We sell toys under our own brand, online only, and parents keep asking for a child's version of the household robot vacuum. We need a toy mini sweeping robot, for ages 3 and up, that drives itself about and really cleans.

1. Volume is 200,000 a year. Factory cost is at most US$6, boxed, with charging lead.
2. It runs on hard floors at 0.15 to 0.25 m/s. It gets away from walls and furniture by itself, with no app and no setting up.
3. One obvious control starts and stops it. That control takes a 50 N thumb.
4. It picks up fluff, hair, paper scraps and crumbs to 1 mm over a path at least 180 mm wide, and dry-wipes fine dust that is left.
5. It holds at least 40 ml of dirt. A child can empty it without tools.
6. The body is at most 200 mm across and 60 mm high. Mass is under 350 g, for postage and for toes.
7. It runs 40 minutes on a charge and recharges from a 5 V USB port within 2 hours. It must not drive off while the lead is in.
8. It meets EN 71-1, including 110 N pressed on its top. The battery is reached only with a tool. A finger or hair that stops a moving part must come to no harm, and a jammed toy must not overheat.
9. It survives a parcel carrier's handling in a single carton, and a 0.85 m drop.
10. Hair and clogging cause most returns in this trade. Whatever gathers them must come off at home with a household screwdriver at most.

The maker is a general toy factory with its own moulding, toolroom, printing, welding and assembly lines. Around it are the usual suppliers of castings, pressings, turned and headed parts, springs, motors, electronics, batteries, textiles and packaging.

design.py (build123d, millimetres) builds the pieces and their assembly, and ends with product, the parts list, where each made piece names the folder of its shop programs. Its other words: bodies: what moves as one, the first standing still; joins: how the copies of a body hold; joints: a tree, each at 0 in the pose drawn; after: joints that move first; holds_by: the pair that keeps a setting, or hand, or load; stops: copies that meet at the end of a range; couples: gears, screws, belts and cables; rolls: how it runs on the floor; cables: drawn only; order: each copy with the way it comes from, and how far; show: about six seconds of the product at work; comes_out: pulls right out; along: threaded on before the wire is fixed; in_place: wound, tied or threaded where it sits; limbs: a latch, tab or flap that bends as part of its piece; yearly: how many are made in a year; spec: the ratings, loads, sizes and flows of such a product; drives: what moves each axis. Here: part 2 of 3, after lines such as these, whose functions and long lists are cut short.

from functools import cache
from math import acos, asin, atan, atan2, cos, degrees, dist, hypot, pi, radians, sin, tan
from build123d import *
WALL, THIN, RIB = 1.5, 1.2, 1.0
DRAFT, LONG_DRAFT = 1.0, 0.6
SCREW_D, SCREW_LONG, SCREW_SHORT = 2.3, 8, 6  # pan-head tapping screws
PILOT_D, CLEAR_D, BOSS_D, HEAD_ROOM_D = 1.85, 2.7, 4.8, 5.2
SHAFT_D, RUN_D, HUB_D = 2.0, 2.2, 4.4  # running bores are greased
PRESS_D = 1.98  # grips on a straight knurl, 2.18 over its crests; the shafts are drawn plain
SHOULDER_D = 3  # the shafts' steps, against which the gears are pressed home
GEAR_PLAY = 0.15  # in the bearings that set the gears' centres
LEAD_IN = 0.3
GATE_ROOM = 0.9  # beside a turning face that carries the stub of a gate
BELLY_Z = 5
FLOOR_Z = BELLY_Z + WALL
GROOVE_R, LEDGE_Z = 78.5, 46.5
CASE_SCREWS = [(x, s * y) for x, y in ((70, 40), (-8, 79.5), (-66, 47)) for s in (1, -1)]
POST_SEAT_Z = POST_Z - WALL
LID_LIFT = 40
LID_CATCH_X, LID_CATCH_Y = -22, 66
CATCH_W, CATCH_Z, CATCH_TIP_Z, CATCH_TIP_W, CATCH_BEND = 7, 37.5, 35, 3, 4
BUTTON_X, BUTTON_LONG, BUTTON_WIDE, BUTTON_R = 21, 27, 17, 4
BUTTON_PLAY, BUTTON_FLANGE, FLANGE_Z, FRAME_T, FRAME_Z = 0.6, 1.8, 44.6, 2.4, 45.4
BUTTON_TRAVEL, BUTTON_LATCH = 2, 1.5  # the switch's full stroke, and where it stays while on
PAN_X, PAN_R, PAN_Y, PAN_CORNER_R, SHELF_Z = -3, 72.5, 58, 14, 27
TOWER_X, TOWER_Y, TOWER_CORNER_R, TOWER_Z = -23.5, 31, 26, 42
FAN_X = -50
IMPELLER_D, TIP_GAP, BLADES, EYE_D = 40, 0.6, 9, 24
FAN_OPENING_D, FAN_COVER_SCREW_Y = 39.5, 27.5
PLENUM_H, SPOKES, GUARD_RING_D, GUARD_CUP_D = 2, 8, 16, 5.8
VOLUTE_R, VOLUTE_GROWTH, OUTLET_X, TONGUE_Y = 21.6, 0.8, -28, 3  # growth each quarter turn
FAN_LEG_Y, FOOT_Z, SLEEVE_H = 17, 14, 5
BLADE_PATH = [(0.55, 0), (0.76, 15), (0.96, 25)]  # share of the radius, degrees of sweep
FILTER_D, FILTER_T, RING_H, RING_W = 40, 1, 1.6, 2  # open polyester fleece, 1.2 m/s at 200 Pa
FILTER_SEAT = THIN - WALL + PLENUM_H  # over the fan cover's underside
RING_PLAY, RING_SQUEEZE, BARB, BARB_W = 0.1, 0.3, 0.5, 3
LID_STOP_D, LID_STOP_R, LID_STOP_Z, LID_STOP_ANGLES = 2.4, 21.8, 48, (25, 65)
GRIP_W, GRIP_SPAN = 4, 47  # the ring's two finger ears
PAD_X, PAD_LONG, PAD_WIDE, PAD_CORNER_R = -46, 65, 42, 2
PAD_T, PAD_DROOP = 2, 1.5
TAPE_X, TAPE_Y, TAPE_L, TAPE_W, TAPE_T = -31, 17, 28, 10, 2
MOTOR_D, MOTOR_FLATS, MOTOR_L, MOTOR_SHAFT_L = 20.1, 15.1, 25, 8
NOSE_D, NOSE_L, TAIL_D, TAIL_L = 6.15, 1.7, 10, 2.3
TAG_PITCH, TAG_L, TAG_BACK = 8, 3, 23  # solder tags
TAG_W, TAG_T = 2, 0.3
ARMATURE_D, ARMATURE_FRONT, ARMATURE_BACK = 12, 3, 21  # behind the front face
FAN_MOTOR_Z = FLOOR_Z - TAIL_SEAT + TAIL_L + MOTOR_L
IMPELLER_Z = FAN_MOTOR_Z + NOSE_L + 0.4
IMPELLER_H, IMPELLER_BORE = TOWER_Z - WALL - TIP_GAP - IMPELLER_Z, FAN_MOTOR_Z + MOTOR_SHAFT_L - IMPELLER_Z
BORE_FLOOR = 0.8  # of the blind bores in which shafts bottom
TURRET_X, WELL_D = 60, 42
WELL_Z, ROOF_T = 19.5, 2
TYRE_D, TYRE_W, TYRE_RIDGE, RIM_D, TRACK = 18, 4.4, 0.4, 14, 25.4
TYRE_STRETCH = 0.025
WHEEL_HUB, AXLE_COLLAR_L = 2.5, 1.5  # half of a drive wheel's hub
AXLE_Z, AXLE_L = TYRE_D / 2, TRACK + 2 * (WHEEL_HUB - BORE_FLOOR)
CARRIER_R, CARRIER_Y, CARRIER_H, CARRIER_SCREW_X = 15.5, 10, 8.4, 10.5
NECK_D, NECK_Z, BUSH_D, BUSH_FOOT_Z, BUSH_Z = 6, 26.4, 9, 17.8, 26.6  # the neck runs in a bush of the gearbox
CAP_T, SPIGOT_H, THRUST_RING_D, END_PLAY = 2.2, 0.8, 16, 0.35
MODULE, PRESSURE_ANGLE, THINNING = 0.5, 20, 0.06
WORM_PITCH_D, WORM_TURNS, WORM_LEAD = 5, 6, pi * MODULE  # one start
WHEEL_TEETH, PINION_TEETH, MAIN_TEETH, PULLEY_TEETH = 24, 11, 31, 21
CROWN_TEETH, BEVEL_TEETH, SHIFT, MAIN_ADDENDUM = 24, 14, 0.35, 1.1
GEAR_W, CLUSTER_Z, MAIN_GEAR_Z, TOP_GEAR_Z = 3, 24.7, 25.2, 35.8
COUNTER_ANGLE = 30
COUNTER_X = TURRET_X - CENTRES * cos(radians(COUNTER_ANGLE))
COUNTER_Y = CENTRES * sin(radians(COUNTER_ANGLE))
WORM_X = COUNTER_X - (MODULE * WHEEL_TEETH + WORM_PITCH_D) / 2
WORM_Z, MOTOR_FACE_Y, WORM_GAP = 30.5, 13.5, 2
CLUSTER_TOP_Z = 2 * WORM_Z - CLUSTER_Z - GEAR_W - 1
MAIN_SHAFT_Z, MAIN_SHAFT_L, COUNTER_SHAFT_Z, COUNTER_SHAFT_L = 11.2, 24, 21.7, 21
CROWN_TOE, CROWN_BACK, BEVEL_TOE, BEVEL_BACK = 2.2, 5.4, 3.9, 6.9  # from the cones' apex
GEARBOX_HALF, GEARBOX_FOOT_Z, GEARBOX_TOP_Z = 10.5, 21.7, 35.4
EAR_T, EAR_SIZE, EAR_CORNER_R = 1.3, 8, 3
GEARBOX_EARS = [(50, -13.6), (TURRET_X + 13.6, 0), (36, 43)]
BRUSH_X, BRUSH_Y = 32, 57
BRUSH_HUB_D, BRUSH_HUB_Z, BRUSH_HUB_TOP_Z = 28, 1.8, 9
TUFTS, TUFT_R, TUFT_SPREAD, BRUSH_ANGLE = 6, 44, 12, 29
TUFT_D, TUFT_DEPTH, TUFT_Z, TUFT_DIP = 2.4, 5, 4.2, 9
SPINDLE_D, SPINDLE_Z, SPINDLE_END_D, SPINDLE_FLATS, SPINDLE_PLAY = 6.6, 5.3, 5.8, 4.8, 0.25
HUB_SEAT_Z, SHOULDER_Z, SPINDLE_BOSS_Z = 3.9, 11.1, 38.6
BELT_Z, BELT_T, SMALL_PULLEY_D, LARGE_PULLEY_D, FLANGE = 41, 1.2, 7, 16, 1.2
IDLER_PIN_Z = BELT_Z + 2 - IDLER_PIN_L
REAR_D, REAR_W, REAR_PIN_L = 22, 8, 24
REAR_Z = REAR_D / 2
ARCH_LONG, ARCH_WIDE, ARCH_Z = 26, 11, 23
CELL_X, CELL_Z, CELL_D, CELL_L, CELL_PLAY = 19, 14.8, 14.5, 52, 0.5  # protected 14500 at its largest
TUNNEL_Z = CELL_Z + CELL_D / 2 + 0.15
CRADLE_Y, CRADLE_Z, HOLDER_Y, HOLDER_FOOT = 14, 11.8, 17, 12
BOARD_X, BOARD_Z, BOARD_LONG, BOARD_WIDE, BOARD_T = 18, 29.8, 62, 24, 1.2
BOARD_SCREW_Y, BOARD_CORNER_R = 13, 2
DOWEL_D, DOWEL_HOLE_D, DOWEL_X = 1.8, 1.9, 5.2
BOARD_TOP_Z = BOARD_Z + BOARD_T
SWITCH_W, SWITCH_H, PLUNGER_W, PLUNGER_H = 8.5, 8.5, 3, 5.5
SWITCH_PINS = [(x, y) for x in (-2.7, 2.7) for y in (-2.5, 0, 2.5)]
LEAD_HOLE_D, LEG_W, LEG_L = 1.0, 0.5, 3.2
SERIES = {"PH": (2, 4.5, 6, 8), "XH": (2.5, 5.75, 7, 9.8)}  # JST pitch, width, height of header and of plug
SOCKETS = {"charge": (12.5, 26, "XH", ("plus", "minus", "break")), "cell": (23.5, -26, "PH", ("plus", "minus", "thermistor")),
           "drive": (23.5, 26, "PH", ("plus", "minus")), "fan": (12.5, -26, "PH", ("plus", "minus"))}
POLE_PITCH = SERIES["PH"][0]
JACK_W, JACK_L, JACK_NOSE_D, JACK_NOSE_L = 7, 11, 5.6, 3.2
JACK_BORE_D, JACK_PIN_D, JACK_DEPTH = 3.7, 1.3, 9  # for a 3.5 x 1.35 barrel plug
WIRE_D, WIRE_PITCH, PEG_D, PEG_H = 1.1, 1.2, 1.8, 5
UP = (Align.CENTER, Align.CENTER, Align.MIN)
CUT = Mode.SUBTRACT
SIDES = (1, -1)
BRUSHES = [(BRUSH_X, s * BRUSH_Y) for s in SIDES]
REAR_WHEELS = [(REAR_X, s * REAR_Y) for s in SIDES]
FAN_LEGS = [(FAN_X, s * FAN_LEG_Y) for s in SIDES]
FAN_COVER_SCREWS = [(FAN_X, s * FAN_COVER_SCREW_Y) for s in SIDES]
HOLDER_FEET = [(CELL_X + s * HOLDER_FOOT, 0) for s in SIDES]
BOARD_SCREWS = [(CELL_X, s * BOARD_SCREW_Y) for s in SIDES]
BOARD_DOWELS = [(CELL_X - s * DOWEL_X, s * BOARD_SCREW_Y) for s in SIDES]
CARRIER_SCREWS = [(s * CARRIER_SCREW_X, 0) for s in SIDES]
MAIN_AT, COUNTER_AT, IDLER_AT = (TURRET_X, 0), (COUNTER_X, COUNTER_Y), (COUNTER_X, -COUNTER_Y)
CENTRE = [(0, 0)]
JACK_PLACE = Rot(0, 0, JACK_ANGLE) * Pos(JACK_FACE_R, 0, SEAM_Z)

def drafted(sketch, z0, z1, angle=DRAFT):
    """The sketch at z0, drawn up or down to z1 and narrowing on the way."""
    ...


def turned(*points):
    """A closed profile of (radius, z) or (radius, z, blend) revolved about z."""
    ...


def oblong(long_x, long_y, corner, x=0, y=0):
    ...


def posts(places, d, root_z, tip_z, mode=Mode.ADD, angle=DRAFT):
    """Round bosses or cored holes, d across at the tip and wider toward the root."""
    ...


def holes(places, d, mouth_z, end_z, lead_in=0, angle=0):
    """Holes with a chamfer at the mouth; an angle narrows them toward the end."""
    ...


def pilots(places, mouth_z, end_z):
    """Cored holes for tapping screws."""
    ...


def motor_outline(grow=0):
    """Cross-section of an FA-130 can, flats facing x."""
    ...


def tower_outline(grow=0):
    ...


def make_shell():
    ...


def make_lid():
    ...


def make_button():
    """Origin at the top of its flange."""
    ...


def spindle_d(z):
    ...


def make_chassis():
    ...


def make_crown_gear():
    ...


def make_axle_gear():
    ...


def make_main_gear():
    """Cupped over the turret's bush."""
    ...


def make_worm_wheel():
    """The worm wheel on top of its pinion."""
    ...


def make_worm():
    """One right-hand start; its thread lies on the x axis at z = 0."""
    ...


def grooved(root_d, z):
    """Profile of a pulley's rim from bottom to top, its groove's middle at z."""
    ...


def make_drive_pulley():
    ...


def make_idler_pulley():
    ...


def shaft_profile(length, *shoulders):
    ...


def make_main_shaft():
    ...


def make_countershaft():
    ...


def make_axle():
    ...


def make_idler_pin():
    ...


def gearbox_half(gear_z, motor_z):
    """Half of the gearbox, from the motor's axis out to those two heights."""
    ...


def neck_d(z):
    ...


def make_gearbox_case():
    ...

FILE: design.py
def make_gearbox_cover():
    ceiling_z, pad_z = GEARBOX_TOP_Z - THIN, TOP_GEAR_Z - 0.2
    main_z, counter_z, idler_z = MAIN_GEAR_Z + 2 * GEAR_W + GATE_ROOM, CLUSTER_TOP_Z + 0.2, IDLER_PIN_Z - THIN
    with BuildPart() as cover:
        add(gearbox_half(GEARBOX_TOP_Z, 2 * WORM_Z - GEARBOX_FOOT_Z + 0.15))
        # Three lugs locate it in the case
        inner = GEARBOX_HALF - THIN - 0.1
        for long_x, long_y, x, y in ((RIB, 3, TURRET_X + inner - RIB / 2, 1), (4, RIB, TURRET_X - 2, RIB / 2 - inner),
                                     (4, RIB, TURRET_X - 1, MOTOR_FACE_Y - THIN - 0.3 - RIB / 2)):
            add(drafted(oblong(long_x + 0.6, long_y + 0.6, 0.3, x, y), ceiling_z, WORM_Z))
            add(drafted(oblong(long_x, long_y, 0.3, x, y), WORM_Z, WORM_Z - 1))
        # Bearings
        wide_hub_d = HUB_D + SHOULDER_D - SHAFT_D
        for place, d, z in ((MAIN_AT, HUB_D, main_z), (COUNTER_AT, wide_hub_d, counter_z), (IDLER_AT, HUB_D, idler_z)):
            posts([place], d, ceiling_z, z)
        posts([COUNTER_AT], wide_hub_d, GEARBOX_TOP_Z, pad_z)
        posts([IDLER_AT], HUB_D, GEARBOX_TOP_Z, pad_z)
        holes([MAIN_AT], SHAFT_D + GEAR_PLAY, main_z, GEARBOX_TOP_Z, LEAD_IN)
        holes([COUNTER_AT], SHOULDER_D + GEAR_PLAY, counter_z, pad_z, LEAD_IN)
        holes([IDLER_AT], PRESS_D, pad_z, IDLER_PIN_Z, LEAD_IN)  # the idler's pin bottoms in it
    return cover.part


# ======== Turret
def carrier_outline(grow=0):
    with BuildSketch() as outline:
        Circle(CARRIER_R + grow)
        Rectangle(4 * CARRIER_R, 2 * (CARRIER_Y + grow), mode=Mode.INTERSECT)
        fillet(outline.vertices().filter_by(lambda v: abs(v.Y) > 1), 2 + grow)
    return outline.sketch


def make_turret_carrier():
    ceiling, ring_top, neck_top, ring_r = CARRIER_H - THIN, WELL_Z - AXLE_Z, NECK_Z - AXLE_Z, THRUST_RING_D / 2
    with BuildPart() as carrier:
        add(drafted(carrier_outline(), 0, CARRIER_H))
        add(drafted(carrier_outline(-THIN), 0, ceiling), mode=CUT)
        # The greased thrust ring carries the robot's front and keeps the turret upright under the tyres' pull;
        # its friction and the tyres' scrub keep the turret from swivelling
        add(turned((ring_r - THIN - 0.1, CARRIER_H), (ring_r + 0.1, CARRIER_H), (ring_r, ring_top), (ring_r - THIN, ring_top)))
        add(turned((0, CARRIER_H), (neck_d(AXLE_Z + CARRIER_H) / 2, CARRIER_H), (NECK_D / 2, neck_top - LEAD_IN),
                   (NECK_D / 2 - LEAD_IN, neck_top), (0, neck_top)))
        posts(CARRIER_SCREWS, BOSS_D, ceiling, -SPIGOT_H)
        holes(CENTRE, SHOULDER_D + GEAR_PLAY, ceiling, neck_top, LEAD_IN)
        pilots(CARRIER_SCREWS, -SPIGOT_H, ceiling)
        Cylinder(RUN_D / 2, 2 * CARRIER_Y + 1, rotation=(90, 0, 0), mode=CUT)
    return carrier.part


def gear_trough(grow):
    """Room for the axle's gear and collar in the cap."""
    half = MODULE * BEVEL_TEETH / 2 + 1
    y0, y1 = THIN - CARRIER_Y + 0.1, AXLE_COLLAR_L + 0.6 - BEVEL_TOE
    return drafted(oblong(2 * (half + grow), y1 - y0 + 2 * grow, 0.5 + grow, 0, (y0 + y1) / 2), 0, -half - grow)


def make_turret_cap():
    with BuildPart() as cap:
        add(drafted(carrier_outline(), 0, -CAP_T))
        add(gear_trough(THIN))
        fillet(cap.edges().group_by(Axis.Z)[0], 1)
        add(gear_trough(0), mode=CUT)
        holes(CARRIER_SCREWS, BOSS_D + 0.15, 0, -SPIGOT_H)
        holes(CARRIER_SCREWS, CLEAR_D, 0, -CAP_T)
        Cylinder(RUN_D / 2, 2 * CARRIER_Y + 1, rotation=(90, 0, 0), mode=CUT)
    return cap.part


def both_halves(half):
    """A wheel's profile from the half above its middle plane."""
    return half + [(r, -z) for r, z in reversed(half) if z]


def make_drive_wheel():
    """The axle goes in from +z and bottoms."""
    r, half, hub = RIM_D / 2, TYRE_W / 2, WHEEL_HUB
    with BuildPart() as wheel:
        add(turned(*both_halves([(0, hub), (HUB_D / 2, hub), (HUB_D / 2 + 0.05, THIN / 2), (r - THIN - 0.05, THIN / 2),
                                 (r - THIN, half), (r, half), (r, 0.7), (r + TYRE_RIDGE, 0.4)])))
        holes(CENTRE, PRESS_D, hub, BORE_FLOOR - hub, LEAD_IN)
    return wheel.part


def make_tyre():
    r, half = (1 - TYRE_STRETCH) * RIM_D / 2, TYRE_W / 2
    with BuildPart() as tyre:
        add(turned(*both_halves([(r + TYRE_RIDGE, 0.4), (r, 0.7), (r, half), (TYRE_D / 2, half)])))
        fillet(tyre.edges().filter_by(GeomType.CIRCLE).group_by(SortBy.RADIUS)[-1], 1)
    return tyre.part


def make_rear_wheel():
    r, half, hub = REAR_D / 2, REAR_W / 2, ARCH_WIDE / 2 - 0.5
    with BuildPart() as wheel:
        with BuildSketch(Plane.XZ):
            with BuildLine():
                side = [(0, hub), (HUB_D / 2, hub), (HUB_D / 2 + 0.1, WALL / 2), (r - 2.1, WALL / 2), (r - 2, half), (r - 0.9, half)]
                Polyline(*[(x, -z) for x, z in reversed(side)], *side)
                ThreePointArc(side[-1], (r, 0), (side[-1][0], -half))
            make_face()
        revolve(axis=Axis.Z)
        holes(CENTRE, RUN_D, hub, 0, LEAD_IN)
        holes(CENTRE, RUN_D, -hub, 0, LEAD_IN)
    return wheel.part


# ======== Brushes
def spindle_end(grow=0):
    with BuildSketch() as outline:
        Circle(SPINDLE_END_D / 2 + grow)
        Rectangle(SPINDLE_FLATS + 2 * grow, 2 * SPINDLE_END_D, mode=Mode.INTERSECT)
    return outline.sketch


def make_brush_pulley():
    """Pulley and hollow spindle in one; two flats drive the hub."""
    rim = grooved(LARGE_PULLEY_D, BELT_Z)
    low_z, top_z, seat_z, inner_r = rim[0][1], rim[-1][1], SPINDLE_BOSS_Z + 0.1, LARGE_PULLEY_D / 2 - THIN
    hub_r, pilot_z = spindle_d(seat_z) / 2, SPINDLE_Z + SCREW_LONG + 1
    with BuildPart() as pulley:
        add(turned((0, SHOULDER_Z), (SPINDLE_D / 2, SHOULDER_Z), (hub_r, seat_z), (hub_r + RIB, seat_z), (hub_r + RIB, low_z), *rim,
                   (inner_r, top_z), (inner_r - 0.05, low_z + THIN), (hub_r + 0.05, low_z + THIN), (hub_r, top_z), (0, top_z)))
        for angle in (0, 90):
            add(Rot(0, 0, angle) * drafted(oblong(2 * inner_r + 1, RIB, 0.3), low_z + THIN, top_z - 0.4))
        add(drafted(spindle_end(), SHOULDER_Z, SPINDLE_Z, LONG_DRAFT))
        chamfer(pulley.faces().sort_by(Axis.Z)[0].edges(), LEAD_IN)
        posts(CENTRE, SPINDLE_D - 2 * THIN, top_z, pilot_z + THIN, CUT, LONG_DRAFT)
        pilots(CENTRE, SPINDLE_Z, pilot_z)
    return pulley.part


def tuft_places():
    return [Rot(0, 0, 360 * k / TUFTS) * Pos(BRUSH_HUB_D / 2, 0, TUFT_Z) * Rot(0, TUFT_DIP, 0) for k in range(TUFTS)]


@cache
def brush_hub_blank():
    """As moulded, before the tufting machine drills it."""
    r, floor_z, boss_r = BRUSH_HUB_D / 2, BRUSH_HUB_Z + WALL, HEAD_ROOM_D / 2 + WALL
    with BuildPart() as hub:
        add(turned((0, HUB_SEAT_Z), (HEAD_ROOM_D / 2, HUB_SEAT_Z), (HEAD_ROOM_D / 2 + 0.1, BRUSH_HUB_Z), (r - 0.5, BRUSH_HUB_Z),
                   (r, BRUSH_HUB_Z + 0.5), (r - 0.1, BRUSH_HUB_TOP_Z), (r - THIN - 0.1, BRUSH_HUB_TOP_Z), (r - THIN - 0.2, floor_z),
                   (boss_r, floor_z), (boss_r - 0.2, SHOULDER_Z), (0, SHOULDER_Z)))
        socket = drafted(oblong(TUFT_DEPTH + 1.4, TUFT_D + 1.8, 0.5, r - TUFT_DEPTH / 2 - 1.2), floor_z, TUFT_Z + 2.7)
        with PolarLocations(0, TUFTS):
            add(socket)
        add(drafted(spindle_end(0.08), SHOULDER_Z, SPINDLE_Z, LONG_DRAFT), mode=CUT)
        add(drafted(spindle_end(0.08 + LEAD_IN), SHOULDER_Z, SHOULDER_Z - 3 * LEAD_IN, 25), mode=CUT)
        holes(CENTRE, CLEAR_D, HUB_SEAT_Z, SPINDLE_Z)
    return hub.part


def make_brush_hub():
    with BuildPart() as hub:
        add(brush_hub_blank())
        with Locations(*tuft_places()):
            Cylinder(TUFT_D / 2, 2 * TUFT_DEPTH, rotation=(0, 90, 0), mode=CUT)
    return hub.part


def make_tuft():
    """A fan of nylon bristles along x, its root in the hub behind the origin. The floor bends the tips up by about 1 mm."""
    reach, dip, layer = TUFT_R - BRUSH_HUB_D / 2, radians(TUFT_DIP), 0.5
    with BuildPart() as tuft:
        with BuildSketch(Plane.YZ):
            Circle(TUFT_D / 2 + 0.045)
        extrude(amount=-TUFT_DEPTH)
        for row, count in enumerate((5, 6, 5)):
            for k in range(count):
                across, length = (k - (count - 1) / 2) / 2.5, reach - (k + row + 2) % 3
                lift = ((row + 0.5) * layer - TUFT_Z + length * sin(dip)) / cos(dip)
                with BuildSketch(Plane.YZ):
                    with Locations((0.98 * across, (row - 1) * layer)):
                        Rectangle(0.34, 0.44)
                with BuildSketch(Plane.YZ.offset(length)):
                    with Locations((across * TUFT_SPREAD / 2 + 0.15 * (row - 1), lift)):
                        Rectangle(0.6, 0.44)
                loft()
    return tuft.part


def make_belt():
    """As it lies stretched: the small pulley at the origin, the large one along x."""
    span = dist(COUNTER_AT, BRUSHES[0])
    lean = degrees(asin((LARGE_PULLEY_D - SMALL_PULLEY_D) / 2 / span))
    with BuildPart() as belt:
        with BuildSketch():
            for grow, mode in ((BELT_T, Mode.ADD), (0, CUT)):
                with BuildLine():
                    small = CenterArc((0, 0), SMALL_PULLEY_D / 2 + grow, 90 + lean, 180 - 2 * lean)
                    large = CenterArc((span, 0), LARGE_PULLEY_D / 2 + grow, -90 - lean, 180 + 2 * lean)
                    Line(small @ 1, large @ 0)
                    Line(large @ 1, small @ 0)
                make_face(mode=mode)
        extrude(amount=BELT_T / 2, both=True)
    return belt.part


# ======== Fan
def volute_outline(grow, outlet_x):
    """A spiral of three quarter circles, with its outlet to the rear."""
    r, g = VOLUTE_R + grow, VOLUTE_GROWTH
    with BuildSketch() as outline:
        with BuildLine():
            first = CenterArc((g / 2, -g / 2), r, 180, 90)
            CenterArc((g / 2, g / 2), r + g, 270, 90)
            last = CenterArc((-g / 2, g / 2), r + 2 * g, 0, 90)
            Polyline(last @ 1, (outlet_x, (last @ 1).Y), (outlet_x, TONGUE_Y - grow), ((first @ 0).X, TONGUE_Y - grow), first @ 0)
        make_face()
    return outline.sketch


def make_fan_housing():
    top_z, floor_z, legs = TOWER_Z - WALL - 0.1, FAN_MOTOR_Z + THIN, [(0, s * FAN_LEG_Y) for s in SIDES]
    with BuildPart() as housing:
        add(drafted(volute_outline(THIN, OUTLET_X), FAN_MOTOR_Z, top_z))
        add(drafted(volute_outline(0, OUTLET_X - 2), top_z, floor_z), mode=CUT)
        # A sleeve grips the motor, and two hollow legs stand on the chassis
        add(drafted(motor_outline(0.15 + THIN), FAN_MOTOR_Z, FAN_MOTOR_Z - SLEEVE_H))
        add(drafted(motor_outline(0.15), FAN_MOTOR_Z - SLEEVE_H, FAN_MOTOR_Z), mode=CUT)
        posts(legs, HEAD_ROOM_D + 2 * THIN, FAN_MOTOR_Z, FOOT_Z, angle=LONG_DRAFT)
        posts(legs, HEAD_ROOM_D, floor_z, FOOT_Z + EAR_T, CUT, LONG_DRAFT)
        holes(legs, CLEAR_D, FOOT_Z, FOOT_Z + EAR_T)
        holes(CENTRE, NOSE_D + 0.1, FAN_MOTOR_Z, floor_z, LEAD_IN)
    return housing.part


def make_impeller():
    """Backward-curved blades; it turns anticlockwise seen from above."""
    r = IMPELLER_D / 2
    with BuildPart() as impeller:
        Cylinder(r, RIB, align=UP)
        posts(CENTRE, HUB_D - 0.4, RIB, IMPELLER_BORE + BORE_FLOOR)
        with BuildSketch(mode=Mode.PRIVATE) as blade:
            SlotArc(Edge.make_three_point_arc(*[Vector(f * r, 0).rotate(Axis.Z, -a) for f, a in BLADE_PATH]), THIN)
        one = drafted(blade.sketch, RIB, IMPELLER_H, 1.5)
        with PolarLocations(0, BLADES):
            add(one)
        holes(CENTRE, PRESS_D, 0, IMPELLER_BORE, LEAD_IN)  # the motor's shaft bottoms in it
    return impeller.part


def ring_eyes(length):
    """A bar across the filter's collar at the height of the ring's barbs."""
    with BuildPart() as bar:
        with Locations((0, 0, FILTER_SEAT + FILTER_T - RING_SQUEEZE)):
            Box(length, BARB_W + 0.6, RING_H / 2 + BARB, align=UP)
    return bar.part


def guard_cup(grow=0):
    """The hollow in the guard's middle, in which the impeller's hub turns."""
    r, top = GUARD_CUP_D / 2 + grow, FILTER_SEAT - RIB + grow
    return turned((0, -WALL), (r, -WALL), (r - 0.05, top), (0, top))


def make_fan_cover():
    """Origin on the fan's axis, at the underside of its flange."""
    r, dish_r, plenum_r = FILTER_D / 2, FAN_OPENING_D / 2 - 0.15, FILTER_D / 2 - RING_W
    ring_z = FILTER_SEAT + FILTER_T - RING_SQUEEZE
    collar_z, lug_z = ring_z + RING_H / 2 + 0.2, ring_z + RING_H + 0.8
    with BuildPart() as cover:
        with BuildSketch() as plate:
            add(Pos(-FAN_X, 0) * tower_outline(-0.3))
            with Locations((-FAN_X, 0)):
                Circle(PAN_R - 0.4, mode=Mode.INTERSECT)
            fillet(plate.vertices().filter_by(lambda v: v.X < -5 and abs(v.Y) > 1), 2)
            Circle(dish_r - 0.5, mode=CUT)
        extrude(amount=THIN)
        # A dish pilots in the tower and shrouds the blades; its hollow lets the whole filter breathe
        add(turned((EYE_D / 2, -WALL), (dish_r - LEAD_IN, -WALL), (dish_r, LEAD_IN - WALL), (dish_r, THIN), (r + 0.5, THIN),
                   (r + 0.5, FILTER_SEAT), (plenum_r, FILTER_SEAT), (plenum_r - 0.1, THIN - WALL), (EYE_D / 2 + 0.6, THIN - WALL),
                   (EYE_D / 2, THIN - WALL - 0.6)))
        # Deep spokes, a ring and a cup carry the filter and guard the impeller
        with BuildSketch(mode=Mode.PRIVATE) as guard:
            Circle(GUARD_RING_D / 2 + RIB / 2)
            Circle(GUARD_RING_D / 2 - RIB / 2, mode=CUT)
            Circle(GUARD_CUP_D / 2 + WALL)
            for k in range(SPOKES // 2):
                Rectangle(2 * plenum_r + 1, THIN, rotation=(k + 0.5) * 360 / SPOKES)
        add(drafted(guard.sketch, -WALL, FILTER_SEAT, LONG_DRAFT))
        add(guard_cup(), mode=CUT)
        # The filter's collar, low to let the air over, with slots for the ring's ears and two lugs with eyes for its barbs
        with BuildPart():
            add(turned((r, THIN), (r + THIN, THIN), (r + THIN - 0.07, lug_z), (r + LEAD_IN, lug_z), (r, lug_z - LEAD_IN)))
            for s in SIDES:
                add(drafted(oblong(2 * FILTER_D, r, 1, 0, s * (r / 2 + BARB_W + 1)), lug_z, collar_z, 10), mode=CUT)
            add(drafted(oblong(GRIP_W + 0.4, GRIP_SPAN, 0.5), lug_z, FILTER_SEAT + FILTER_T / 2), mode=CUT)
            add(ring_eyes(FILTER_D + 4 * THIN), mode=CUT)
        # Four stops take the lid when a hand leans on it, and keep the filter's air gap open
        angles = [radians(s * a) for a in LID_STOP_ANGLES for s in SIDES]
        posts([(LID_STOP_R * cos(a), LID_STOP_R * sin(a)) for a in angles], LID_STOP_D, THIN, LID_STOP_Z - TOWER_Z)
        holes([(0, s * FAN_COVER_SCREW_Y) for s in SIDES], CLEAR_D, 0, THIN)
    return cover.part


def make_filter():
    with BuildPart() as disc:
        Cylinder(FILTER_D / 2 - 0.2, FILTER_T, align=UP)
    return disc.part


def make_filter_ring():
    r, middle, flank = FILTER_D / 2, RING_H / 2, BARB + 0.2
    with BuildPart() as ring:
        with BuildSketch():
            Circle(r - RING_PLAY)
            RectangleRounded(GRIP_SPAN, GRIP_W, 1.5)
            Circle(r - RING_W, mode=CUT)
        extrude(amount=RING_H)
        # Two barbs with 45 degree flanks, square to the ears, so that the ring latches either way up
        with BuildSketch(*[Plane.YZ.rotated((0, 0, turn)) for turn in (0, 180)]):
            Polygon((r + BARB, middle), (r + BARB - flank, middle + flank), (r + BARB - flank, middle - flank), align=None)
        extrude(amount=BARB_W / 2, both=True)
    return ring.part


def make_mop_pad():
    with BuildPart() as pad:
        extrude(oblong(PAD_LONG, PAD_WIDE, PAD_CORNER_R), PAD_T)
    return pad.part


def make_pad_tape():
    with BuildPart() as tape:
        Box(TAPE_W, TAPE_L, TAPE_T, align=UP)
    return tape.part


# ======== Electrics
def cell_tunnel():
    return drafted(oblong(CELL_D + CELL_PLAY, CELL_L, 0.5), FOOT_Z, TUNNEL_Z)


def make_cell_holder():
    """A bridge that holds the cell down and carries the board."""
    top_z, inner = TUNNEL_Z + THIN, CELL_D + CELL_PLAY
    bosses, dowels, feet = ([(x - CELL_X, y) for x, y in places] for places in (BOARD_SCREWS, BOARD_DOWELS, HOLDER_FEET))
    with BuildPart() as holder:
        add(drafted(oblong(inner + 2 * THIN, 2 * HOLDER_Y, 0.5), FOOT_Z, top_z))
        add(drafted(oblong(2 * HOLDER_FOOT + 7, EAR_SIZE, EAR_CORNER_R), FOOT_Z, FOOT_Z + EAR_T))
        add(cell_tunnel(), mode=CUT)
        posts(bosses, BOSS_D, top_z, BOARD_Z)
        for _, y in bosses:
            add(drafted(oblong(inner + 1, RIB + 0.1, 0.3, 0, y), top_z, BOARD_Z, LONG_DRAFT))
        pilots(bosses, BOARD_Z, top_z)
        # Two cups locate it on the chassis's bosses, and two dowels the board on it
        posts(feet, BOSS_D + 2 * RIB + 0.1, FOOT_Z, FOOT_Z - THIN)
        holes(feet, BOSS_D + 0.15, FOOT_Z - THIN, FOOT_Z, LEAD_IN)
        holes(feet, CLEAR_D, FOOT_Z, FOOT_Z + EAR_T)
        posts(dowels, DOWEL_D + 0.8, top_z, BOARD_Z)
        r, tip_z = DOWEL_D / 2, BOARD_TOP_Z + 2 * LEAD_IN
        with Locations(*dowels):
            add(turned((0, BOARD_Z), (r, BOARD_Z), (r, tip_z - LEAD_IN), (r - LEAD_IN, tip_z), (0, tip_z)))
    return holder.part


def pole_xs(lead):
    *_, series, poles = SOCKETS[lead]
    return [(k - (len(poles) - 1) / 2) * SERIES[series][0] for k in range(len(poles))]


def make_board():
    leads = [(x + dx, y) for lead, (x, y, *_) in SOCKETS.items() for dx in pole_xs(lead)] + [(BUTTON_X + x, y) for x, y in SWITCH_PINS]
    with BuildPart() as board:
        extrude(oblong(BOARD_WIDE, BOARD_LONG, BOARD_CORNER_R), BOARD_T)
        holes([(x - BOARD_X, y) for x, y in BOARD_SCREWS], CLEAR_D, 0, BOARD_T)
        holes([(x - BOARD_X, y) for x, y in BOARD_DOWELS], DOWEL_HOLE_D, 0, BOARD_T)
        holes([(x - BOARD_X, y) for x, y in leads], LEAD_HOLE_D, 0, BOARD_T)
    return board.part


def make_switch():
    with BuildPart() as switch:
        Box(SWITCH_W, SWITCH_W, SWITCH_H, align=UP)
        with Locations((0, 0, SWITCH_H - BUTTON_TRAVEL - 3)):
            Box(PLUNGER_W + 1.6, PLUNGER_W + 1.6, BUTTON_TRAVEL + 2, align=UP, mode=CUT)
            Box(PLUNGER_W + 0.1, PLUNGER_W + 0.1, SWITCH_H, align=UP, mode=CUT)
        with Locations(*[(x, y, -LEG_L) for x, y in SWITCH_PINS]):
            Box(LEG_W, LEG_W, LEG_L, align=UP)
    return switch.part


def make_switch_plunger():
    with BuildPart() as plunger:
        with Locations((0, 0, SWITCH_H - 3)):
            Box(PLUNGER_W + 1.5, PLUNGER_W + 1.5, 2, align=UP)
            Box(PLUNGER_W, PLUNGER_W, PLUNGER_H + 3, align=UP)
    return plunger.part


def plug(lead, tight=0.04):
    (pitch, wide, socket_h, plug_h), poles = SERIES[SOCKETS[lead][2]], len(pole_xs(lead))
    with BuildPart() as body:
        with Locations((0, 0, WALL)):
            Box((poles + 1) * pitch - 1.2 + tight, wide - 1.1 + tight, socket_h - WALL, align=UP)
        with Locations((0, wide / 2 - 0.5, WALL)):  # key
            Box(RIB, RIB, socket_h - WALL, align=UP)
        with Locations((0, 0, socket_h)):
            Box((poles + 1) * pitch - 0.2, wide, plug_h - socket_h, align=UP)
    return body.part


def socket(lead):
    (pitch, wide, socket_h, _), poles = SERIES[SOCKETS[lead][2]], len(pole_xs(lead))
    with BuildPart() as body:
        Box((poles + 1) * pitch - 0.1, wide, socket_h, align=UP)
        add(plug(lead, 0), mode=CUT)
        with Locations(*[(x, 0, -LEG_L) for x in pole_xs(lead)]):
            Box(LEG_W, LEG_W, LEG_L, align=UP)
    return body.part


def make_socket():
    return socket("drive")


def make_plug():
    return plug("drive")


def make_cell_socket():
    return socket("cell")


def make_cell_plug():
    return plug("cell")


def make_charge_socket():
    return socket("charge")


def make_charge_plug():
    return plug("charge")


def make_cell():
    with BuildPart() as cell:
        Cylinder(CELL_D / 2, CELL_L)
        fillet(cell.edges().filter_by(GeomType.CIRCLE), 0.8)
    return cell.part


def make_charging_jack():
    """Its mouth faces +x. Tags: pin, sleeve."""
    with BuildPart() as jack:
        Box(JACK_L, JACK_W, JACK_W, align=(Align.MAX, Align.CENTER, Align.CENTER))
        with BuildSketch(Plane.YZ):
            Circle(JACK_NOSE_D / 2)
        extrude(amount=JACK_NOSE_L)
        with BuildSketch(Plane.YZ.offset(JACK_NOSE_L)):
            Circle(JACK_BORE_D / 2)
            Circle(JACK_PIN_D / 2, mode=CUT)
        extrude(amount=-JACK_DEPTH, mode=CUT)
        with Locations(*[(-JACK_L - TAG_L / 2, k * POLE_PITCH, 1) for k in (-1, 0, 1)]):
            Box(TAG_L, TAG_T, TAG_W)
    return jack.part


def make_motor():
    """FA-130: the shaft points along +z from the front face."""
    with BuildPart() as motor:
        extrude(motor_outline(), -MOTOR_L)
        fillet(motor.edges().group_by(Axis.Z)[0] + motor.edges().group_by(Axis.Z)[-1], 0.6)
        Cylinder(NOSE_D / 2, NOSE_L, align=UP)
        with Locations((0, 0, -MOTOR_L - TAIL_L)):
            Cylinder(TAIL_D / 2, TAIL_L, align=UP)
        with Locations(*[((MOTOR_FLATS + TAG_L) / 2, s * TAG_PITCH / 2, -TAG_BACK) for s in SIDES]):
            Box(TAG_L, TAG_T, TAG_W)
        holes(CENTRE, SHAFT_D + 0.05, NOSE_L, -MOTOR_L - TAIL_L)
        holes(CENTRE, ARMATURE_D + 0.6, 0.1 - ARMATURE_FRONT, -0.1 - ARMATURE_BACK)
    return motor.part


def make_rotor():
    with BuildPart() as rotor:
        with Locations((0, 0, -MOTOR_L - TAIL_L)):
            Cylinder(SHAFT_D / 2, TAIL_L + MOTOR_L + MOTOR_SHAFT_L, align=UP)
        with Locations((0, 0, -ARMATURE_BACK)):
            Cylinder(ARMATURE_D / 2, ARMATURE_BACK - ARMATURE_FRONT, align=UP)
    return rotor.part


def make_capacitor():
    """A ceramic disc whose legs reach the motor's two tags."""
    with BuildPart() as capacitor:
        Cylinder(1.8, 1.6, rotation=(0, 90, 0))
        Cylinder(0.25, TAG_PITCH - TAG_T, rotation=(90, 0, 0))
    return capacitor.part


def tapping_screw(length):
    head_r, head_h = 2.2, 1.9
    with BuildPart() as screw:
        add(turned((0, -length), (0.25, -length), (SCREW_D / 2, -length + 0.8 * SCREW_D), (SCREW_D / 2, 0),
                   (head_r, 0), (head_r, 1.1), (1.45, head_h), (0, head_h)))
        for angle in (0, 90):
            with Locations((0, 0, head_h)):
                Box(2.2, 0.5, 2, rotation=(0, 0, angle), mode=CUT)
    return screw.part


def make_screw():
    return tapping_screw(SCREW_LONG)


def make_short_screw():
    return tapping_screw(SCREW_SHORT)


def make_wheel_pin():
    return turned(*shaft_profile(REAR_PIN_L))


# ======== Where the pieces stand
FLIP, ACROSS = Rot(180, 0, 0), Rot(90, 0, 0)  # ACROSS lays a piece's z along -y
APEX = Pos(TURRET_X, 0, AXLE_Z)
DRIVE_MOTOR_PLACE = Plane((WORM_X, MOTOR_FACE_Y, WORM_Z), x_dir=(0, 0, -1), z_dir=(0, -1, 0)).location
FAN_MOTOR_PLACE = Pos(FAN_X, 0, FAN_MOTOR_Z)
MOTOR_PLACES = [DRIVE_MOTOR_PLACE, FAN_MOTOR_PLACE]
WORM_Y = MOTOR_FACE_Y - WORM_GAP
WORM_TURN = 180 - 360 * (WORM_Y - COUNTER_Y) / WORM_LEAD  # a gap of the thread faces the wheel's tooth
BRUSH_PLACES = [Pos(BRUSH_X, s * BRUSH_Y) * Rot(0, 0, s * BRUSH_ANGLE) for s in SIDES]
BELT_ANGLE = degrees(atan2(BRUSH_Y - COUNTER_Y, BRUSH_X - COUNTER_X))
FILTER_Z = TOWER_Z + FILTER_SEAT
PAD_PLACE = Pos(TAPE_X - TAPE_W / 2, 0, BELLY_Z - TAPE_T) * Rot(0, -PAD_DROOP, 0) * Pos(PAD_X - TAPE_X + TAPE_W / 2, 0, -PAD_T)
SCREW_PLACES = {
    "brush": [place * Pos(0, 0, HUB_SEAT_Z) * FLIP for place in BRUSH_PLACES],
    "turret": [APEX * Pos(x, y, -CAP_T) * FLIP for x, y in CARRIER_SCREWS],
    "gearbox": [Pos(x, y, WORM_Z + EAR_T) for x, y in GEARBOX_EARS],
    "fan": [Pos(x, y, FOOT_Z + EAR_T) for x, y in FAN_LEGS],
    "holder": [Pos(x, y, FOOT_Z + EAR_T) for x, y in HOLDER_FEET],
    "case": [Pos(x, y, POST_SEAT_Z) * FLIP for x, y in CASE_SCREWS],
}
MOTOR_SOCKETS = [SOCKETS[name][:2] for name in ("drive", "fan")]

if __name__ == "__main__":
    screw, short_screw, tuft, belt = make_screw(), make_short_screw(), make_tuft(), make_belt()
    motor, rotor, capacitor, lead_socket, lead_plug = make_motor(), make_rotor(), make_capacitor(), make_socket(), make_plug()
    drive_wheel, tyre, rear_wheel, wheel_pin = make_drive_wheel(), make_tyre(), make_rear_wheel(), make_wheel_pin()
    brush_pulley, brush_hub, pad_tape = make_brush_pulley(), make_brush_hub(), make_pad_tape()
    assembly = Compound(children=[
        Pos(0, 0, 0) * make_chassis(),  # Chassis-1
        Pos(0, 0, 0) * make_shell(),  # Shell-1
        Pos(0, 0, 0) * make_lid(),  # Lid-1
        Pos(BUTTON_X, 0, FLANGE_Z) * make_button(),  # Button-1
        APEX * make_turret_carrier(),  # Turret carrier-1
        APEX * make_turret_cap(),  # Turret cap-1
        APEX * ACROSS * Pos(0, 0, -AXLE_L / 2) * make_axle(),  # Axle-1
        APEX * ACROSS * Rot(0, 0, 90 + 180 / BEVEL_TEETH) * make_axle_gear(),  # Axle gear-1
        *[APEX * Pos(0, s * TRACK / 2) * Rot(s * 90, 0, 0) * drive_wheel for s in SIDES],  # Drive wheel
        *[APEX * Pos(0, s * TRACK / 2) * ACROSS * tyre for s in SIDES],  # Tyre
        APEX * Rot(0, 0, -90) * make_crown_gear(),  # Crown gear-1
        Pos(*MAIN_AT, MAIN_SHAFT_Z) * make_main_shaft(),  # Main shaft-1
        Pos(*MAIN_AT, MAIN_GEAR_Z) * Rot(0, 0, 180 - COUNTER_ANGLE + 180 / MAIN_TEETH) * make_main_gear(),  # Main gear-1
        Pos(0, 0, 0) * make_gearbox_case(),  # Gearbox case-1
        Pos(0, 0, 0) * make_gearbox_cover(),  # Gearbox cover-1
        Pos(*COUNTER_AT, COUNTER_SHAFT_Z) * make_countershaft(),  # Countershaft-1
        Pos(*COUNTER_AT, CLUSTER_Z) * Rot(0, 0, -COUNTER_ANGLE) * make_worm_wheel(),  # Worm wheel-1
        Pos(WORM_X, WORM_Y, WORM_Z) * ACROSS * Rot(0, 0, WORM_TURN) * make_worm(),  # Worm-1
        DRIVE_MOTOR_PLACE * motor,  # Motor-1

        DRIVE_MOTOR_PLACE * rotor,  # Rotor-1
        FAN_MOTOR_PLACE * motor,  # Fan motor-1
        FAN_MOTOR_PLACE * rotor,  # Fan rotor-1
        *[place * Pos(MOTOR_FLATS / 2 + 2, 0, -TAG_BACK) * capacitor for place in MOTOR_PLACES],  # Capacitor
        Pos(*COUNTER_AT, TOP_GEAR_Z) * Rot(0, 0, -90) * make_drive_pulley(),  # Drive pulley-1
        Pos(*IDLER_AT, TOP_GEAR_Z) * Rot(0, 0, -90) * make_idler_pulley(),  # Idler pulley-1
        Pos(*IDLER_AT, IDLER_PIN_Z) * make_idler_pin(),  # Idler pin-1
        *[Pos(COUNTER_X, s * COUNTER_Y, BELT_Z) * Rot(0, 0, s * BELT_ANGLE) * belt for s in SIDES],  # Belt
        *[place * brush_pulley for place in BRUSH_PLACES],  # Brush pulley
        *[place * brush_hub for place in BRUSH_PLACES],  # Brush hub
        *[place * spot * tuft for place in BRUSH_PLACES for spot in tuft_places()],  # Tuft
        *[Pos(x, y, REAR_Z) * ACROSS * rear_wheel for x, y in REAR_WHEELS],  # Rear wheel
        *[Pos(x, y + REAR_PIN_L / 2, REAR_Z) * ACROSS * wheel_pin for x, y in REAR_WHEELS],  # Wheel pin
        Pos(FAN_X, 0, 0) * make_fan_housing(),  # Fan housing-1
        Pos(FAN_X, 0, IMPELLER_Z) * make_impeller(),  # Impeller-1
        Pos(FAN_X, 0, TOWER_Z) * make_fan_cover(),  # Fan cover-1
        Pos(FAN_X, 0, FILTER_Z) * make_filter(),  # Filter-1
        Pos(FAN_X, 0, FILTER_Z + FILTER_T - RING_SQUEEZE) * Rot(0, 0, 90) * make_filter_ring(),  # Filter ring-1
        *[Pos(TAPE_X, s * TAPE_Y, BELLY_Z - TAPE_T) * pad_tape for s in SIDES],  # Pad tape
        PAD_PLACE * Rot(0, 0, 90) * make_mop_pad(),  # Mop pad-1
        Pos(CELL_X, 0, CELL_Z) * ACROSS * make_cell(),  # Cell-1
        Pos(CELL_X, 0, 0) * make_cell_holder(),  # Cell holder-1
        Pos(BOARD_X, 0, BOARD_Z) * make_board(),  # Board-1
        Pos(BUTTON_X, 0, BOARD_TOP_Z) * make_switch(),  # Switch-1
        Pos(BUTTON_X, 0, BOARD_TOP_Z) * make_switch_plunger(),  # Switch plunger-1
        *[Pos(x, y, BOARD_TOP_Z) * lead_socket for x, y in MOTOR_SOCKETS],  # Socket
        *[Pos(x, y, BOARD_TOP_Z) * lead_plug for x, y in MOTOR_SOCKETS],  # Plug
        Pos(*SOCKETS["cell"][:2], BOARD_TOP_Z) * make_cell_socket(),  # Cell socket-1
        Pos(*SOCKETS["cell"][:2], BOARD_TOP_Z) * make_cell_plug(),  # Cell plug-1
        Pos(*SOCKETS["charge"][:2], BOARD_TOP_Z) * make_charge_socket(),  # Charge socket-1
        Pos(*SOCKETS["charge"][:2], BOARD_TOP_Z) * make_charge_plug(),  # Charge plug-1
        JACK_PLACE * make_charging_jack(),  # Charging jack-1
        *[place * screw for places in SCREW_PLACES.values() for place in places],  # Screw
        *[Pos(x, y, BOARD_TOP_Z) * short_screw for x, y in BOARD_SCREWS],  # Short screw
        *[Pos(x, y, TOWER_Z + THIN) * short_screw for x, y in FAN_COVER_SCREWS],  # Short screw
    ])


# ======== The product
def made(name, material, finish, **more):
    return {name: {"folder": name.lower().replace(" ", "_"), "material": material, "finish": finish, **more}}


def bought(name, what, material, finish, grams, **more):
    return {name: {"bought": what, "material": material, "finish": finish, "grams": grams, **more}}


def copies(name, first, last):
    return [f"{name}-{k}" for k in range(first, last + 1)]


def screws(use):
    uses = [name for name, places in SCREW_PLACES.items() for _ in places]
    return [f"Screw-{k + 1}" for k, name in enumerate(uses) if name == use]


def tufts(brush):
    return copies("Tuft", (brush - 1) * TUFTS + 1, brush * TUFTS)


def hinge(name, at, axis, on="frame"):
    return {"name": name, "type": "hinge", "on": on, "moves": name, "at": list(at), "axis": list(axis)}


def put(what, way=None, travel=None):
    step = {"put": [what] if isinstance(what, str) else what}
    return step | ({"from": list(way), "travel": travel} if way else {})


def lead(name, *stations):
    """One wire a pole, side by side from that plug through stations (x, y, z, the direction in which they are spread, their pitch)."""
    wires, colours, stations = [], [WIRE_COLOURS[pole] for pole in SOCKETS[name][3]], [*from_plug(name), *stations]
    for k, colour in enumerate(colours):
        step = k - (len(colours) - 1) / 2
        points = [Vector(x, y, z) + Vector(step * pitch, 0).rotate(Axis.Z, angle) for x, y, z, angle, pitch in stations]
        ways = [((p - points[max(i - 1, 0)] + Vector(0, 0, 1e-9)).normalized() * (i > 0)
                 + (points[min(i + 1, len(points) - 1)] - p + Vector(0, 0, 1e-9)).normalized() * (i < len(points) - 1)).normalized()
                for i, p in enumerate(points)]
        wires.append({"d": WIRE_D, "finish": f"{colour} plastic",
                      "through": [["frame", [round(v, 2) for v in p], [round(v, 3) for v in w]] for p, w in zip(points, ways)]})
    return wires


def from_plug(name):
    """A lead rises from its plug and arches outward over the board's end."""
    x, y, series, _ = SOCKETS[name]
    out, pitch, z = (1 if y > 0 else -1), SERIES[series][0], BOARD_TOP_Z + SERIES[series][3]
    arch = [(x, y + out * 4 * (1 - cos(radians(a))), z + 1 + 4 * sin(radians(a)), 0, pitch) for a in (0, 45, 90, 135, 180)]
    return [(x, y, z, 0, pitch), *arch]


ABOVE, BELOW, LEFT, RIGHT = (0, 0, 1), (0, 0, -1), (0, 1, 0), (0, -1, 0)
WHITE, WHITE_GEAR, BLACK = "#f6f6f4 plastic", "#eeeadf plastic", "black plastic"
MOTOR = "brushed DC motor FA-130 3.7 V 7000 rpm 0.9 W, knurled shaft 2 x 8"
FAN_MOTOR = "brushed DC motor FA-130 3.7 V 12000 rpm 1.1 W, knurled shaft 2 x 8"
SWITCH = "self-locking push switch 8.5 x 8.5, DPDT 1 A, with return spring"
WIRE_COLOURS, WIRE_Z = {"plus": "red", "minus": "black", "thermistor": "white", "break": "blue"}, FLOOR_Z + 1
SHAFT_RATIO = WHEEL_TEETH * MAIN_TEETH / PINION_TEETH
MOTOR_SPEED, MOTOR_RATED, MOTOR_STALL, GEAR_EFFICIENCY = 7000 * 6, 0.0007, 0.0025, 0.4  # degrees a second, N m, N m
FAN_SPEED, FAN_RATED, FAN_STALL = 12000 * 6, 0.00053, 0.003  # the same frame with a faster winding
HEADERS = ["Socket-1", "Socket-2", "Cell socket-1", "Charge socket-1"]
PLUGS = ["Plug-1", "Plug-2", "Cell plug-1", "Charge plug-1"]
JACK_TAGS = (JACK_PLACE * Pos(-JACK_L - TAG_L, 0, 1)).position


def running(turns, swivels=0):
    shaft = 360 * (turns * BEVEL_TEETH / CROWN_TEETH + swivels)
    return {"main shaft": shaft, "drive axle": 360 * turns, "fan": SHAFT_RATIO * shaft * FAN_SPEED / MOTOR_SPEED}


product = {
    "name": "Toy mini sweeping robot",
    "yearly": 200000,
    "pieces": {
        **made("Chassis", "ABS", WHITE), **made("Shell", "ABS", WHITE), **made("Lid", "ABS", WHITE), **made("Button", "ABS", WHITE),
        **made("Turret carrier", "ABS", WHITE), **made("Turret cap", "ABS", WHITE),
        **made("Gearbox case", "acetal (POM)", BLACK), **made("Gearbox cover", "acetal (POM)", BLACK),
        **made("Worm", "acetal (POM)", WHITE_GEAR), **made("Worm wheel", "PA6", WHITE_GEAR), **made("Main gear", "acetal (POM)", WHITE_GEAR),
        **made("Crown gear", "acetal (POM)", WHITE_GEAR), **made("Axle gear", "PA6", WHITE_GEAR),
        **made("Drive pulley", "acetal (POM)", WHITE_GEAR), **made("Idler pulley", "PA6", WHITE_GEAR),
        **made("Main shaft", "cold-heading steel C10C", "nickel"), **made("Countershaft", "cold-heading steel C10C", "nickel"),
        **made("Axle", "cold-heading steel C10C", "nickel"), **made("Idler pin", "cold-heading steel C10C", "nickel"),
        **made("Drive wheel", "acetal (POM)", WHITE_GEAR), **made("Tyre", "TPE", "#e4e4e6 rubber"), **made("Rear wheel", "ABS", BLACK),
        **made("Brush pulley", "acetal (POM)", BLACK), **made("Brush hub", "PP", BLACK),
        **made("Fan housing", "ABS", BLACK), **made("Impeller", "PP", BLACK), **made("Fan cover", "ABS", WHITE),
        **made("Filter", "felt", "grey felt"), **made("Filter ring", "PP", BLACK), **made("Mop pad", "felt", "white felt"),
        **made("Cell holder", "ABS", BLACK), **made("Board", "FR4", "green"),
        **bought("Motor", MOTOR, "steel", "zinc steel", 12), **bought("Rotor", MOTOR, "steel", "steel", 5),
        **bought("Fan motor", FAN_MOTOR, "steel", "zinc steel", 12), **bought("Fan rotor", FAN_MOTOR, "steel", "steel", 5),
        **bought("Capacitor", "ceramic disc capacitor 100 nF 50 V", "ceramic", "#c8702a paint", 0.1),
        **bought("Belt", "square rubber drive belt 1.2 x 1.2, 42 inside diameter (stretched 11%)", "rubber", "#d8d8d0 rubber", 0.25),
        **bought("Tuft", "nylon bristle tuft, 0.15 filaments, 35 long, with anchor staple", "PA6", BLACK, 0.12, flexible=True),
        **bought("Pad tape", f"self-adhesive hook tape {TAPE_W} x {TAPE_L}", "fabric", "white fabric", 0.2),
        **bought("Cell", "Li-ion cell 14500 3.7 V 500 mAh with protection circuit and 10k thermistor", "steel", "#1f6fd0 plastic", 15),
        **bought("Switch", SWITCH, "PA6", "dark grey plastic", 0.7), **bought("Switch plunger", SWITCH, "acetal (POM)", WHITE, 0.1),
        **bought("Socket", "JST PH header B2B-PH-K, 2 poles 2 A", "PA6", WHITE_GEAR, 0.12),
        **bought("Plug", "JST PH plug PHR-2, 2 poles 2 A", "PA6", WHITE_GEAR, 0.1),
        **bought("Cell socket", "JST PH header B3B-PH-K, 3 poles 2 A", "PA6", WHITE_GEAR, 0.16),
        **bought("Cell plug", "JST PH plug PHR-3, 3 poles 2 A", "PA6", WHITE_GEAR, 0.14),
        **bought("Charge socket", "JST XH header B3B-XH-A, 3 poles 3 A", "PA6", WHITE_GEAR, 0.26),
        **bought("Charge plug", "JST XH plug XHP-3, 3 poles 3 A", "PA6", WHITE_GEAR, 0.2),
        **bought("Charging jack", "DC jack 3.5 x 1.35 with break contact, 5 V 2 A", "PA6", BLACK, 0.8),
        "Wheel pin": {"bought": f"ISO2338 2x{REAR_PIN_L}"},
        "Screw": {"bought": f"TAPPING {SCREW_D}x{SCREW_LONG}"},
        "Short screw": {"bought": f"TAPPING {SCREW_D}x{SCREW_SHORT}"},
    },
    "bodies": {
        "frame": ["Chassis-1"],
        "lid": ["Lid-1"],
        "button": ["Button-1", "Switch plunger-1"],
        "turret": ["Turret carrier-1", "Turret cap-1", *screws("turret")],
        "drive axle": ["Axle-1", "Axle gear-1", "Drive wheel-1", "Drive wheel-2", "Tyre-1", "Tyre-2"],
        "main shaft": ["Main shaft-1", "Crown gear-1", "Main gear-1"],
        "countershaft": ["Countershaft-1", "Worm wheel-1", "Drive pulley-1"],
        "idler": ["Idler pulley-1"],
        "drive rotor": ["Rotor-1", "Worm-1"],
        "left brush": ["Brush pulley-1", "Brush hub-1", screws("brush")[0], *tufts(1)],
        "right brush": ["Brush pulley-2", "Brush hub-2", screws("brush")[1], *tufts(2)],
        "fan": ["Fan rotor-1", "Impeller-1"],
        "left rear wheel": ["Rear wheel-1"],
        "right rear wheel": ["Rear wheel-2"],
    },
    "joins": [
        *[[a, b, "press"] for a, b in (
            ("Axle gear-1", "Axle-1"), ("Drive wheel-1", "Axle-1"), ("Drive wheel-2", "Axle-1"), ("Tyre-1", "Drive wheel-1"),
            ("Tyre-2", "Drive wheel-2"), ("Crown gear-1", "Main shaft-1"), ("Main gear-1", "Main shaft-1"),
            ("Worm wheel-1", "Countershaft-1"), ("Drive pulley-1", "Countershaft-1"), ("Idler pin-1", "Gearbox cover-1"),
            ("Worm-1", "Rotor-1"), ("Impeller-1", "Fan rotor-1"), ("Button-1", "Switch plunger-1"))],
        *[[tuft, f"Brush hub-{k}", "press"] for k in (1, 2) for tuft in tufts(k)],
        *[[*pair, "press"] for pair in zip(PLUGS, HEADERS)],
        *[[part, "Board-1", "solder"] for part in ("Switch-1", *HEADERS)],
        ["Capacitor-1", "Motor-1", "solder"],
        ["Capacitor-2", "Fan motor-1", "solder"],
        *[[f"Pad tape-{k}", "Chassis-1", "glue"] for k in (1, 2)],
        *[[f"Pad tape-{k}", "Mop pad-1", "sew"] for k in (1, 2)],
        ["Filter ring-1", "Fan cover-1", "snap"],
    ],
    "joints": [
        # The turret is a differential: held up, its wheels stand and it swivels with the main shaft; running free, it points
        # one way and the shaft drives the wheels. Its neck runs in the gearbox, but it is listed on the shaft
        hinge("main shaft", (*MAIN_AT, NECK_Z), ABOVE),
        hinge("turret", (*MAIN_AT, WELL_Z), ABOVE, on="main shaft"),
        hinge("drive axle", (*MAIN_AT, AXLE_Z), LEFT, on="turret"),
        hinge("countershaft", (*COUNTER_AT, WORM_Z), ABOVE),
        hinge("idler", (*IDLER_AT, TOP_GEAR_Z + GEAR_W), ABOVE),
        hinge("drive rotor", (WORM_X, MOTOR_FACE_Y, WORM_Z), RIGHT),
        hinge("left brush", (*BRUSHES[0], NECK_Z), ABOVE),
        hinge("right brush", (*BRUSHES[1], NECK_Z), ABOVE),
        hinge("fan", (FAN_X, 0, FAN_MOTOR_Z), ABOVE),
        hinge("left rear wheel", (*REAR_WHEELS[0], REAR_Z), LEFT),
        hinge("right rear wheel", (*REAR_WHEELS[1], REAR_Z), LEFT),
        {"name": "button", "type": "slide", "on": "frame", "moves": "button", "at": [BUTTON_X, 0, FLANGE_Z], "axis": BELOW,
         "range": [0, BUTTON_TRAVEL], "holds_by": ["Switch plunger-1", "Switch-1"]},
        {"name": "lid", "type": "slide", "on": "frame", "moves": "lid", "at": [LID_CATCH_X, 0, LEDGE_Z], "axis": ABOVE,
         "range": [0, LID_LIFT], "comes_out": True, "holds_by": "hand", "after": {"left catch": CATCH_BEND, "right catch": CATCH_BEND}},
    ],
    "limbs": [{"name": f"{side} catch", "of": "Lid-1", "at": [LID_CATCH_X, s * LID_CATCH_Y, LEDGE_Z + 1], "axis": [-s, 0, 0], "range": [0, CATCH_BEND],
               "box": [[LID_CATCH_X - CATCH_W, s * LID_CATCH_Y - 2, CATCH_TIP_Z - 1], [LID_CATCH_X + CATCH_W, s * LID_CATCH_Y + 2, LEDGE_Z + 1]]}
              for side, s in zip(("left", "right"), SIDES)],
    "stops": [
        {"joint": "button", "at": 0, "between": ["Switch plunger-1", "Switch-1"]},
        {"joint": "button", "at": BUTTON_TRAVEL, "between": ["Switch plunger-1", "Switch-1"]},
    ],
    "couples": [
        {"follows": "turret", "drive": "drive axle", "ratio": -BEVEL_TEETH / CROWN_TEETH, "between": ["Crown gear-1", "Axle gear-1"]},
        {"follows": "countershaft", "drive": "main shaft", "ratio": -MAIN_TEETH / PINION_TEETH, "between": ["Worm wheel-1", "Main gear-1"]},
        {"follows": "drive rotor", "drive": "countershaft", "ratio": -WHEEL_TEETH, "between": ["Worm-1", "Worm wheel-1"]},
        {"follows": "idler", "drive": "countershaft", "ratio": -1, "between": ["Idler pulley-1", "Drive pulley-1"]},
        {"follows": "left brush", "drive": "countershaft", "between": ["Brush pulley-1", "Drive pulley-1"], "belt": "Belt-1"},
        {"follows": "right brush", "drive": "idler", "between": ["Brush pulley-2", "Idler pulley-1"], "belt": "Belt-2"},
    ],
    "drives": [
        # 68:1 to the main shaft (104 rpm), whence the wheels make 177 rpm (0.17 m/s); the brushes make 139 rpm.
        # The turret runs straight up to 0.5 N of drag (wheels, bristles and pad give about 0.15 N),
        # and swivels with 14 N mm before its tyres slip at 0.95 N.
        {"joint": "main shaft", "by": ["Motor-1", "Rotor-1"], "rated": round(MOTOR_RATED * SHAFT_RATIO * GEAR_EFFICIENCY, 3),
         "peak": round(MOTOR_STALL * SHAFT_RATIO * GEAR_EFFICIENCY, 3), "speed": MOTOR_SPEED / SHAFT_RATIO},
        {"joint": "fan", "by": ["Fan motor-1", "Fan rotor-1"], "rated": FAN_RATED, "peak": FAN_STALL, "speed": FAN_SPEED},
    ],
    "rolls": {"along": [1, 0, 0], "driven_by": "drive axle",
              "wheels": [["drive axle", "Tyre-1", "Tyre-2"], ["left rear wheel", "Rear wheel-1"], ["right rear wheel", "Rear wheel-2"]]},
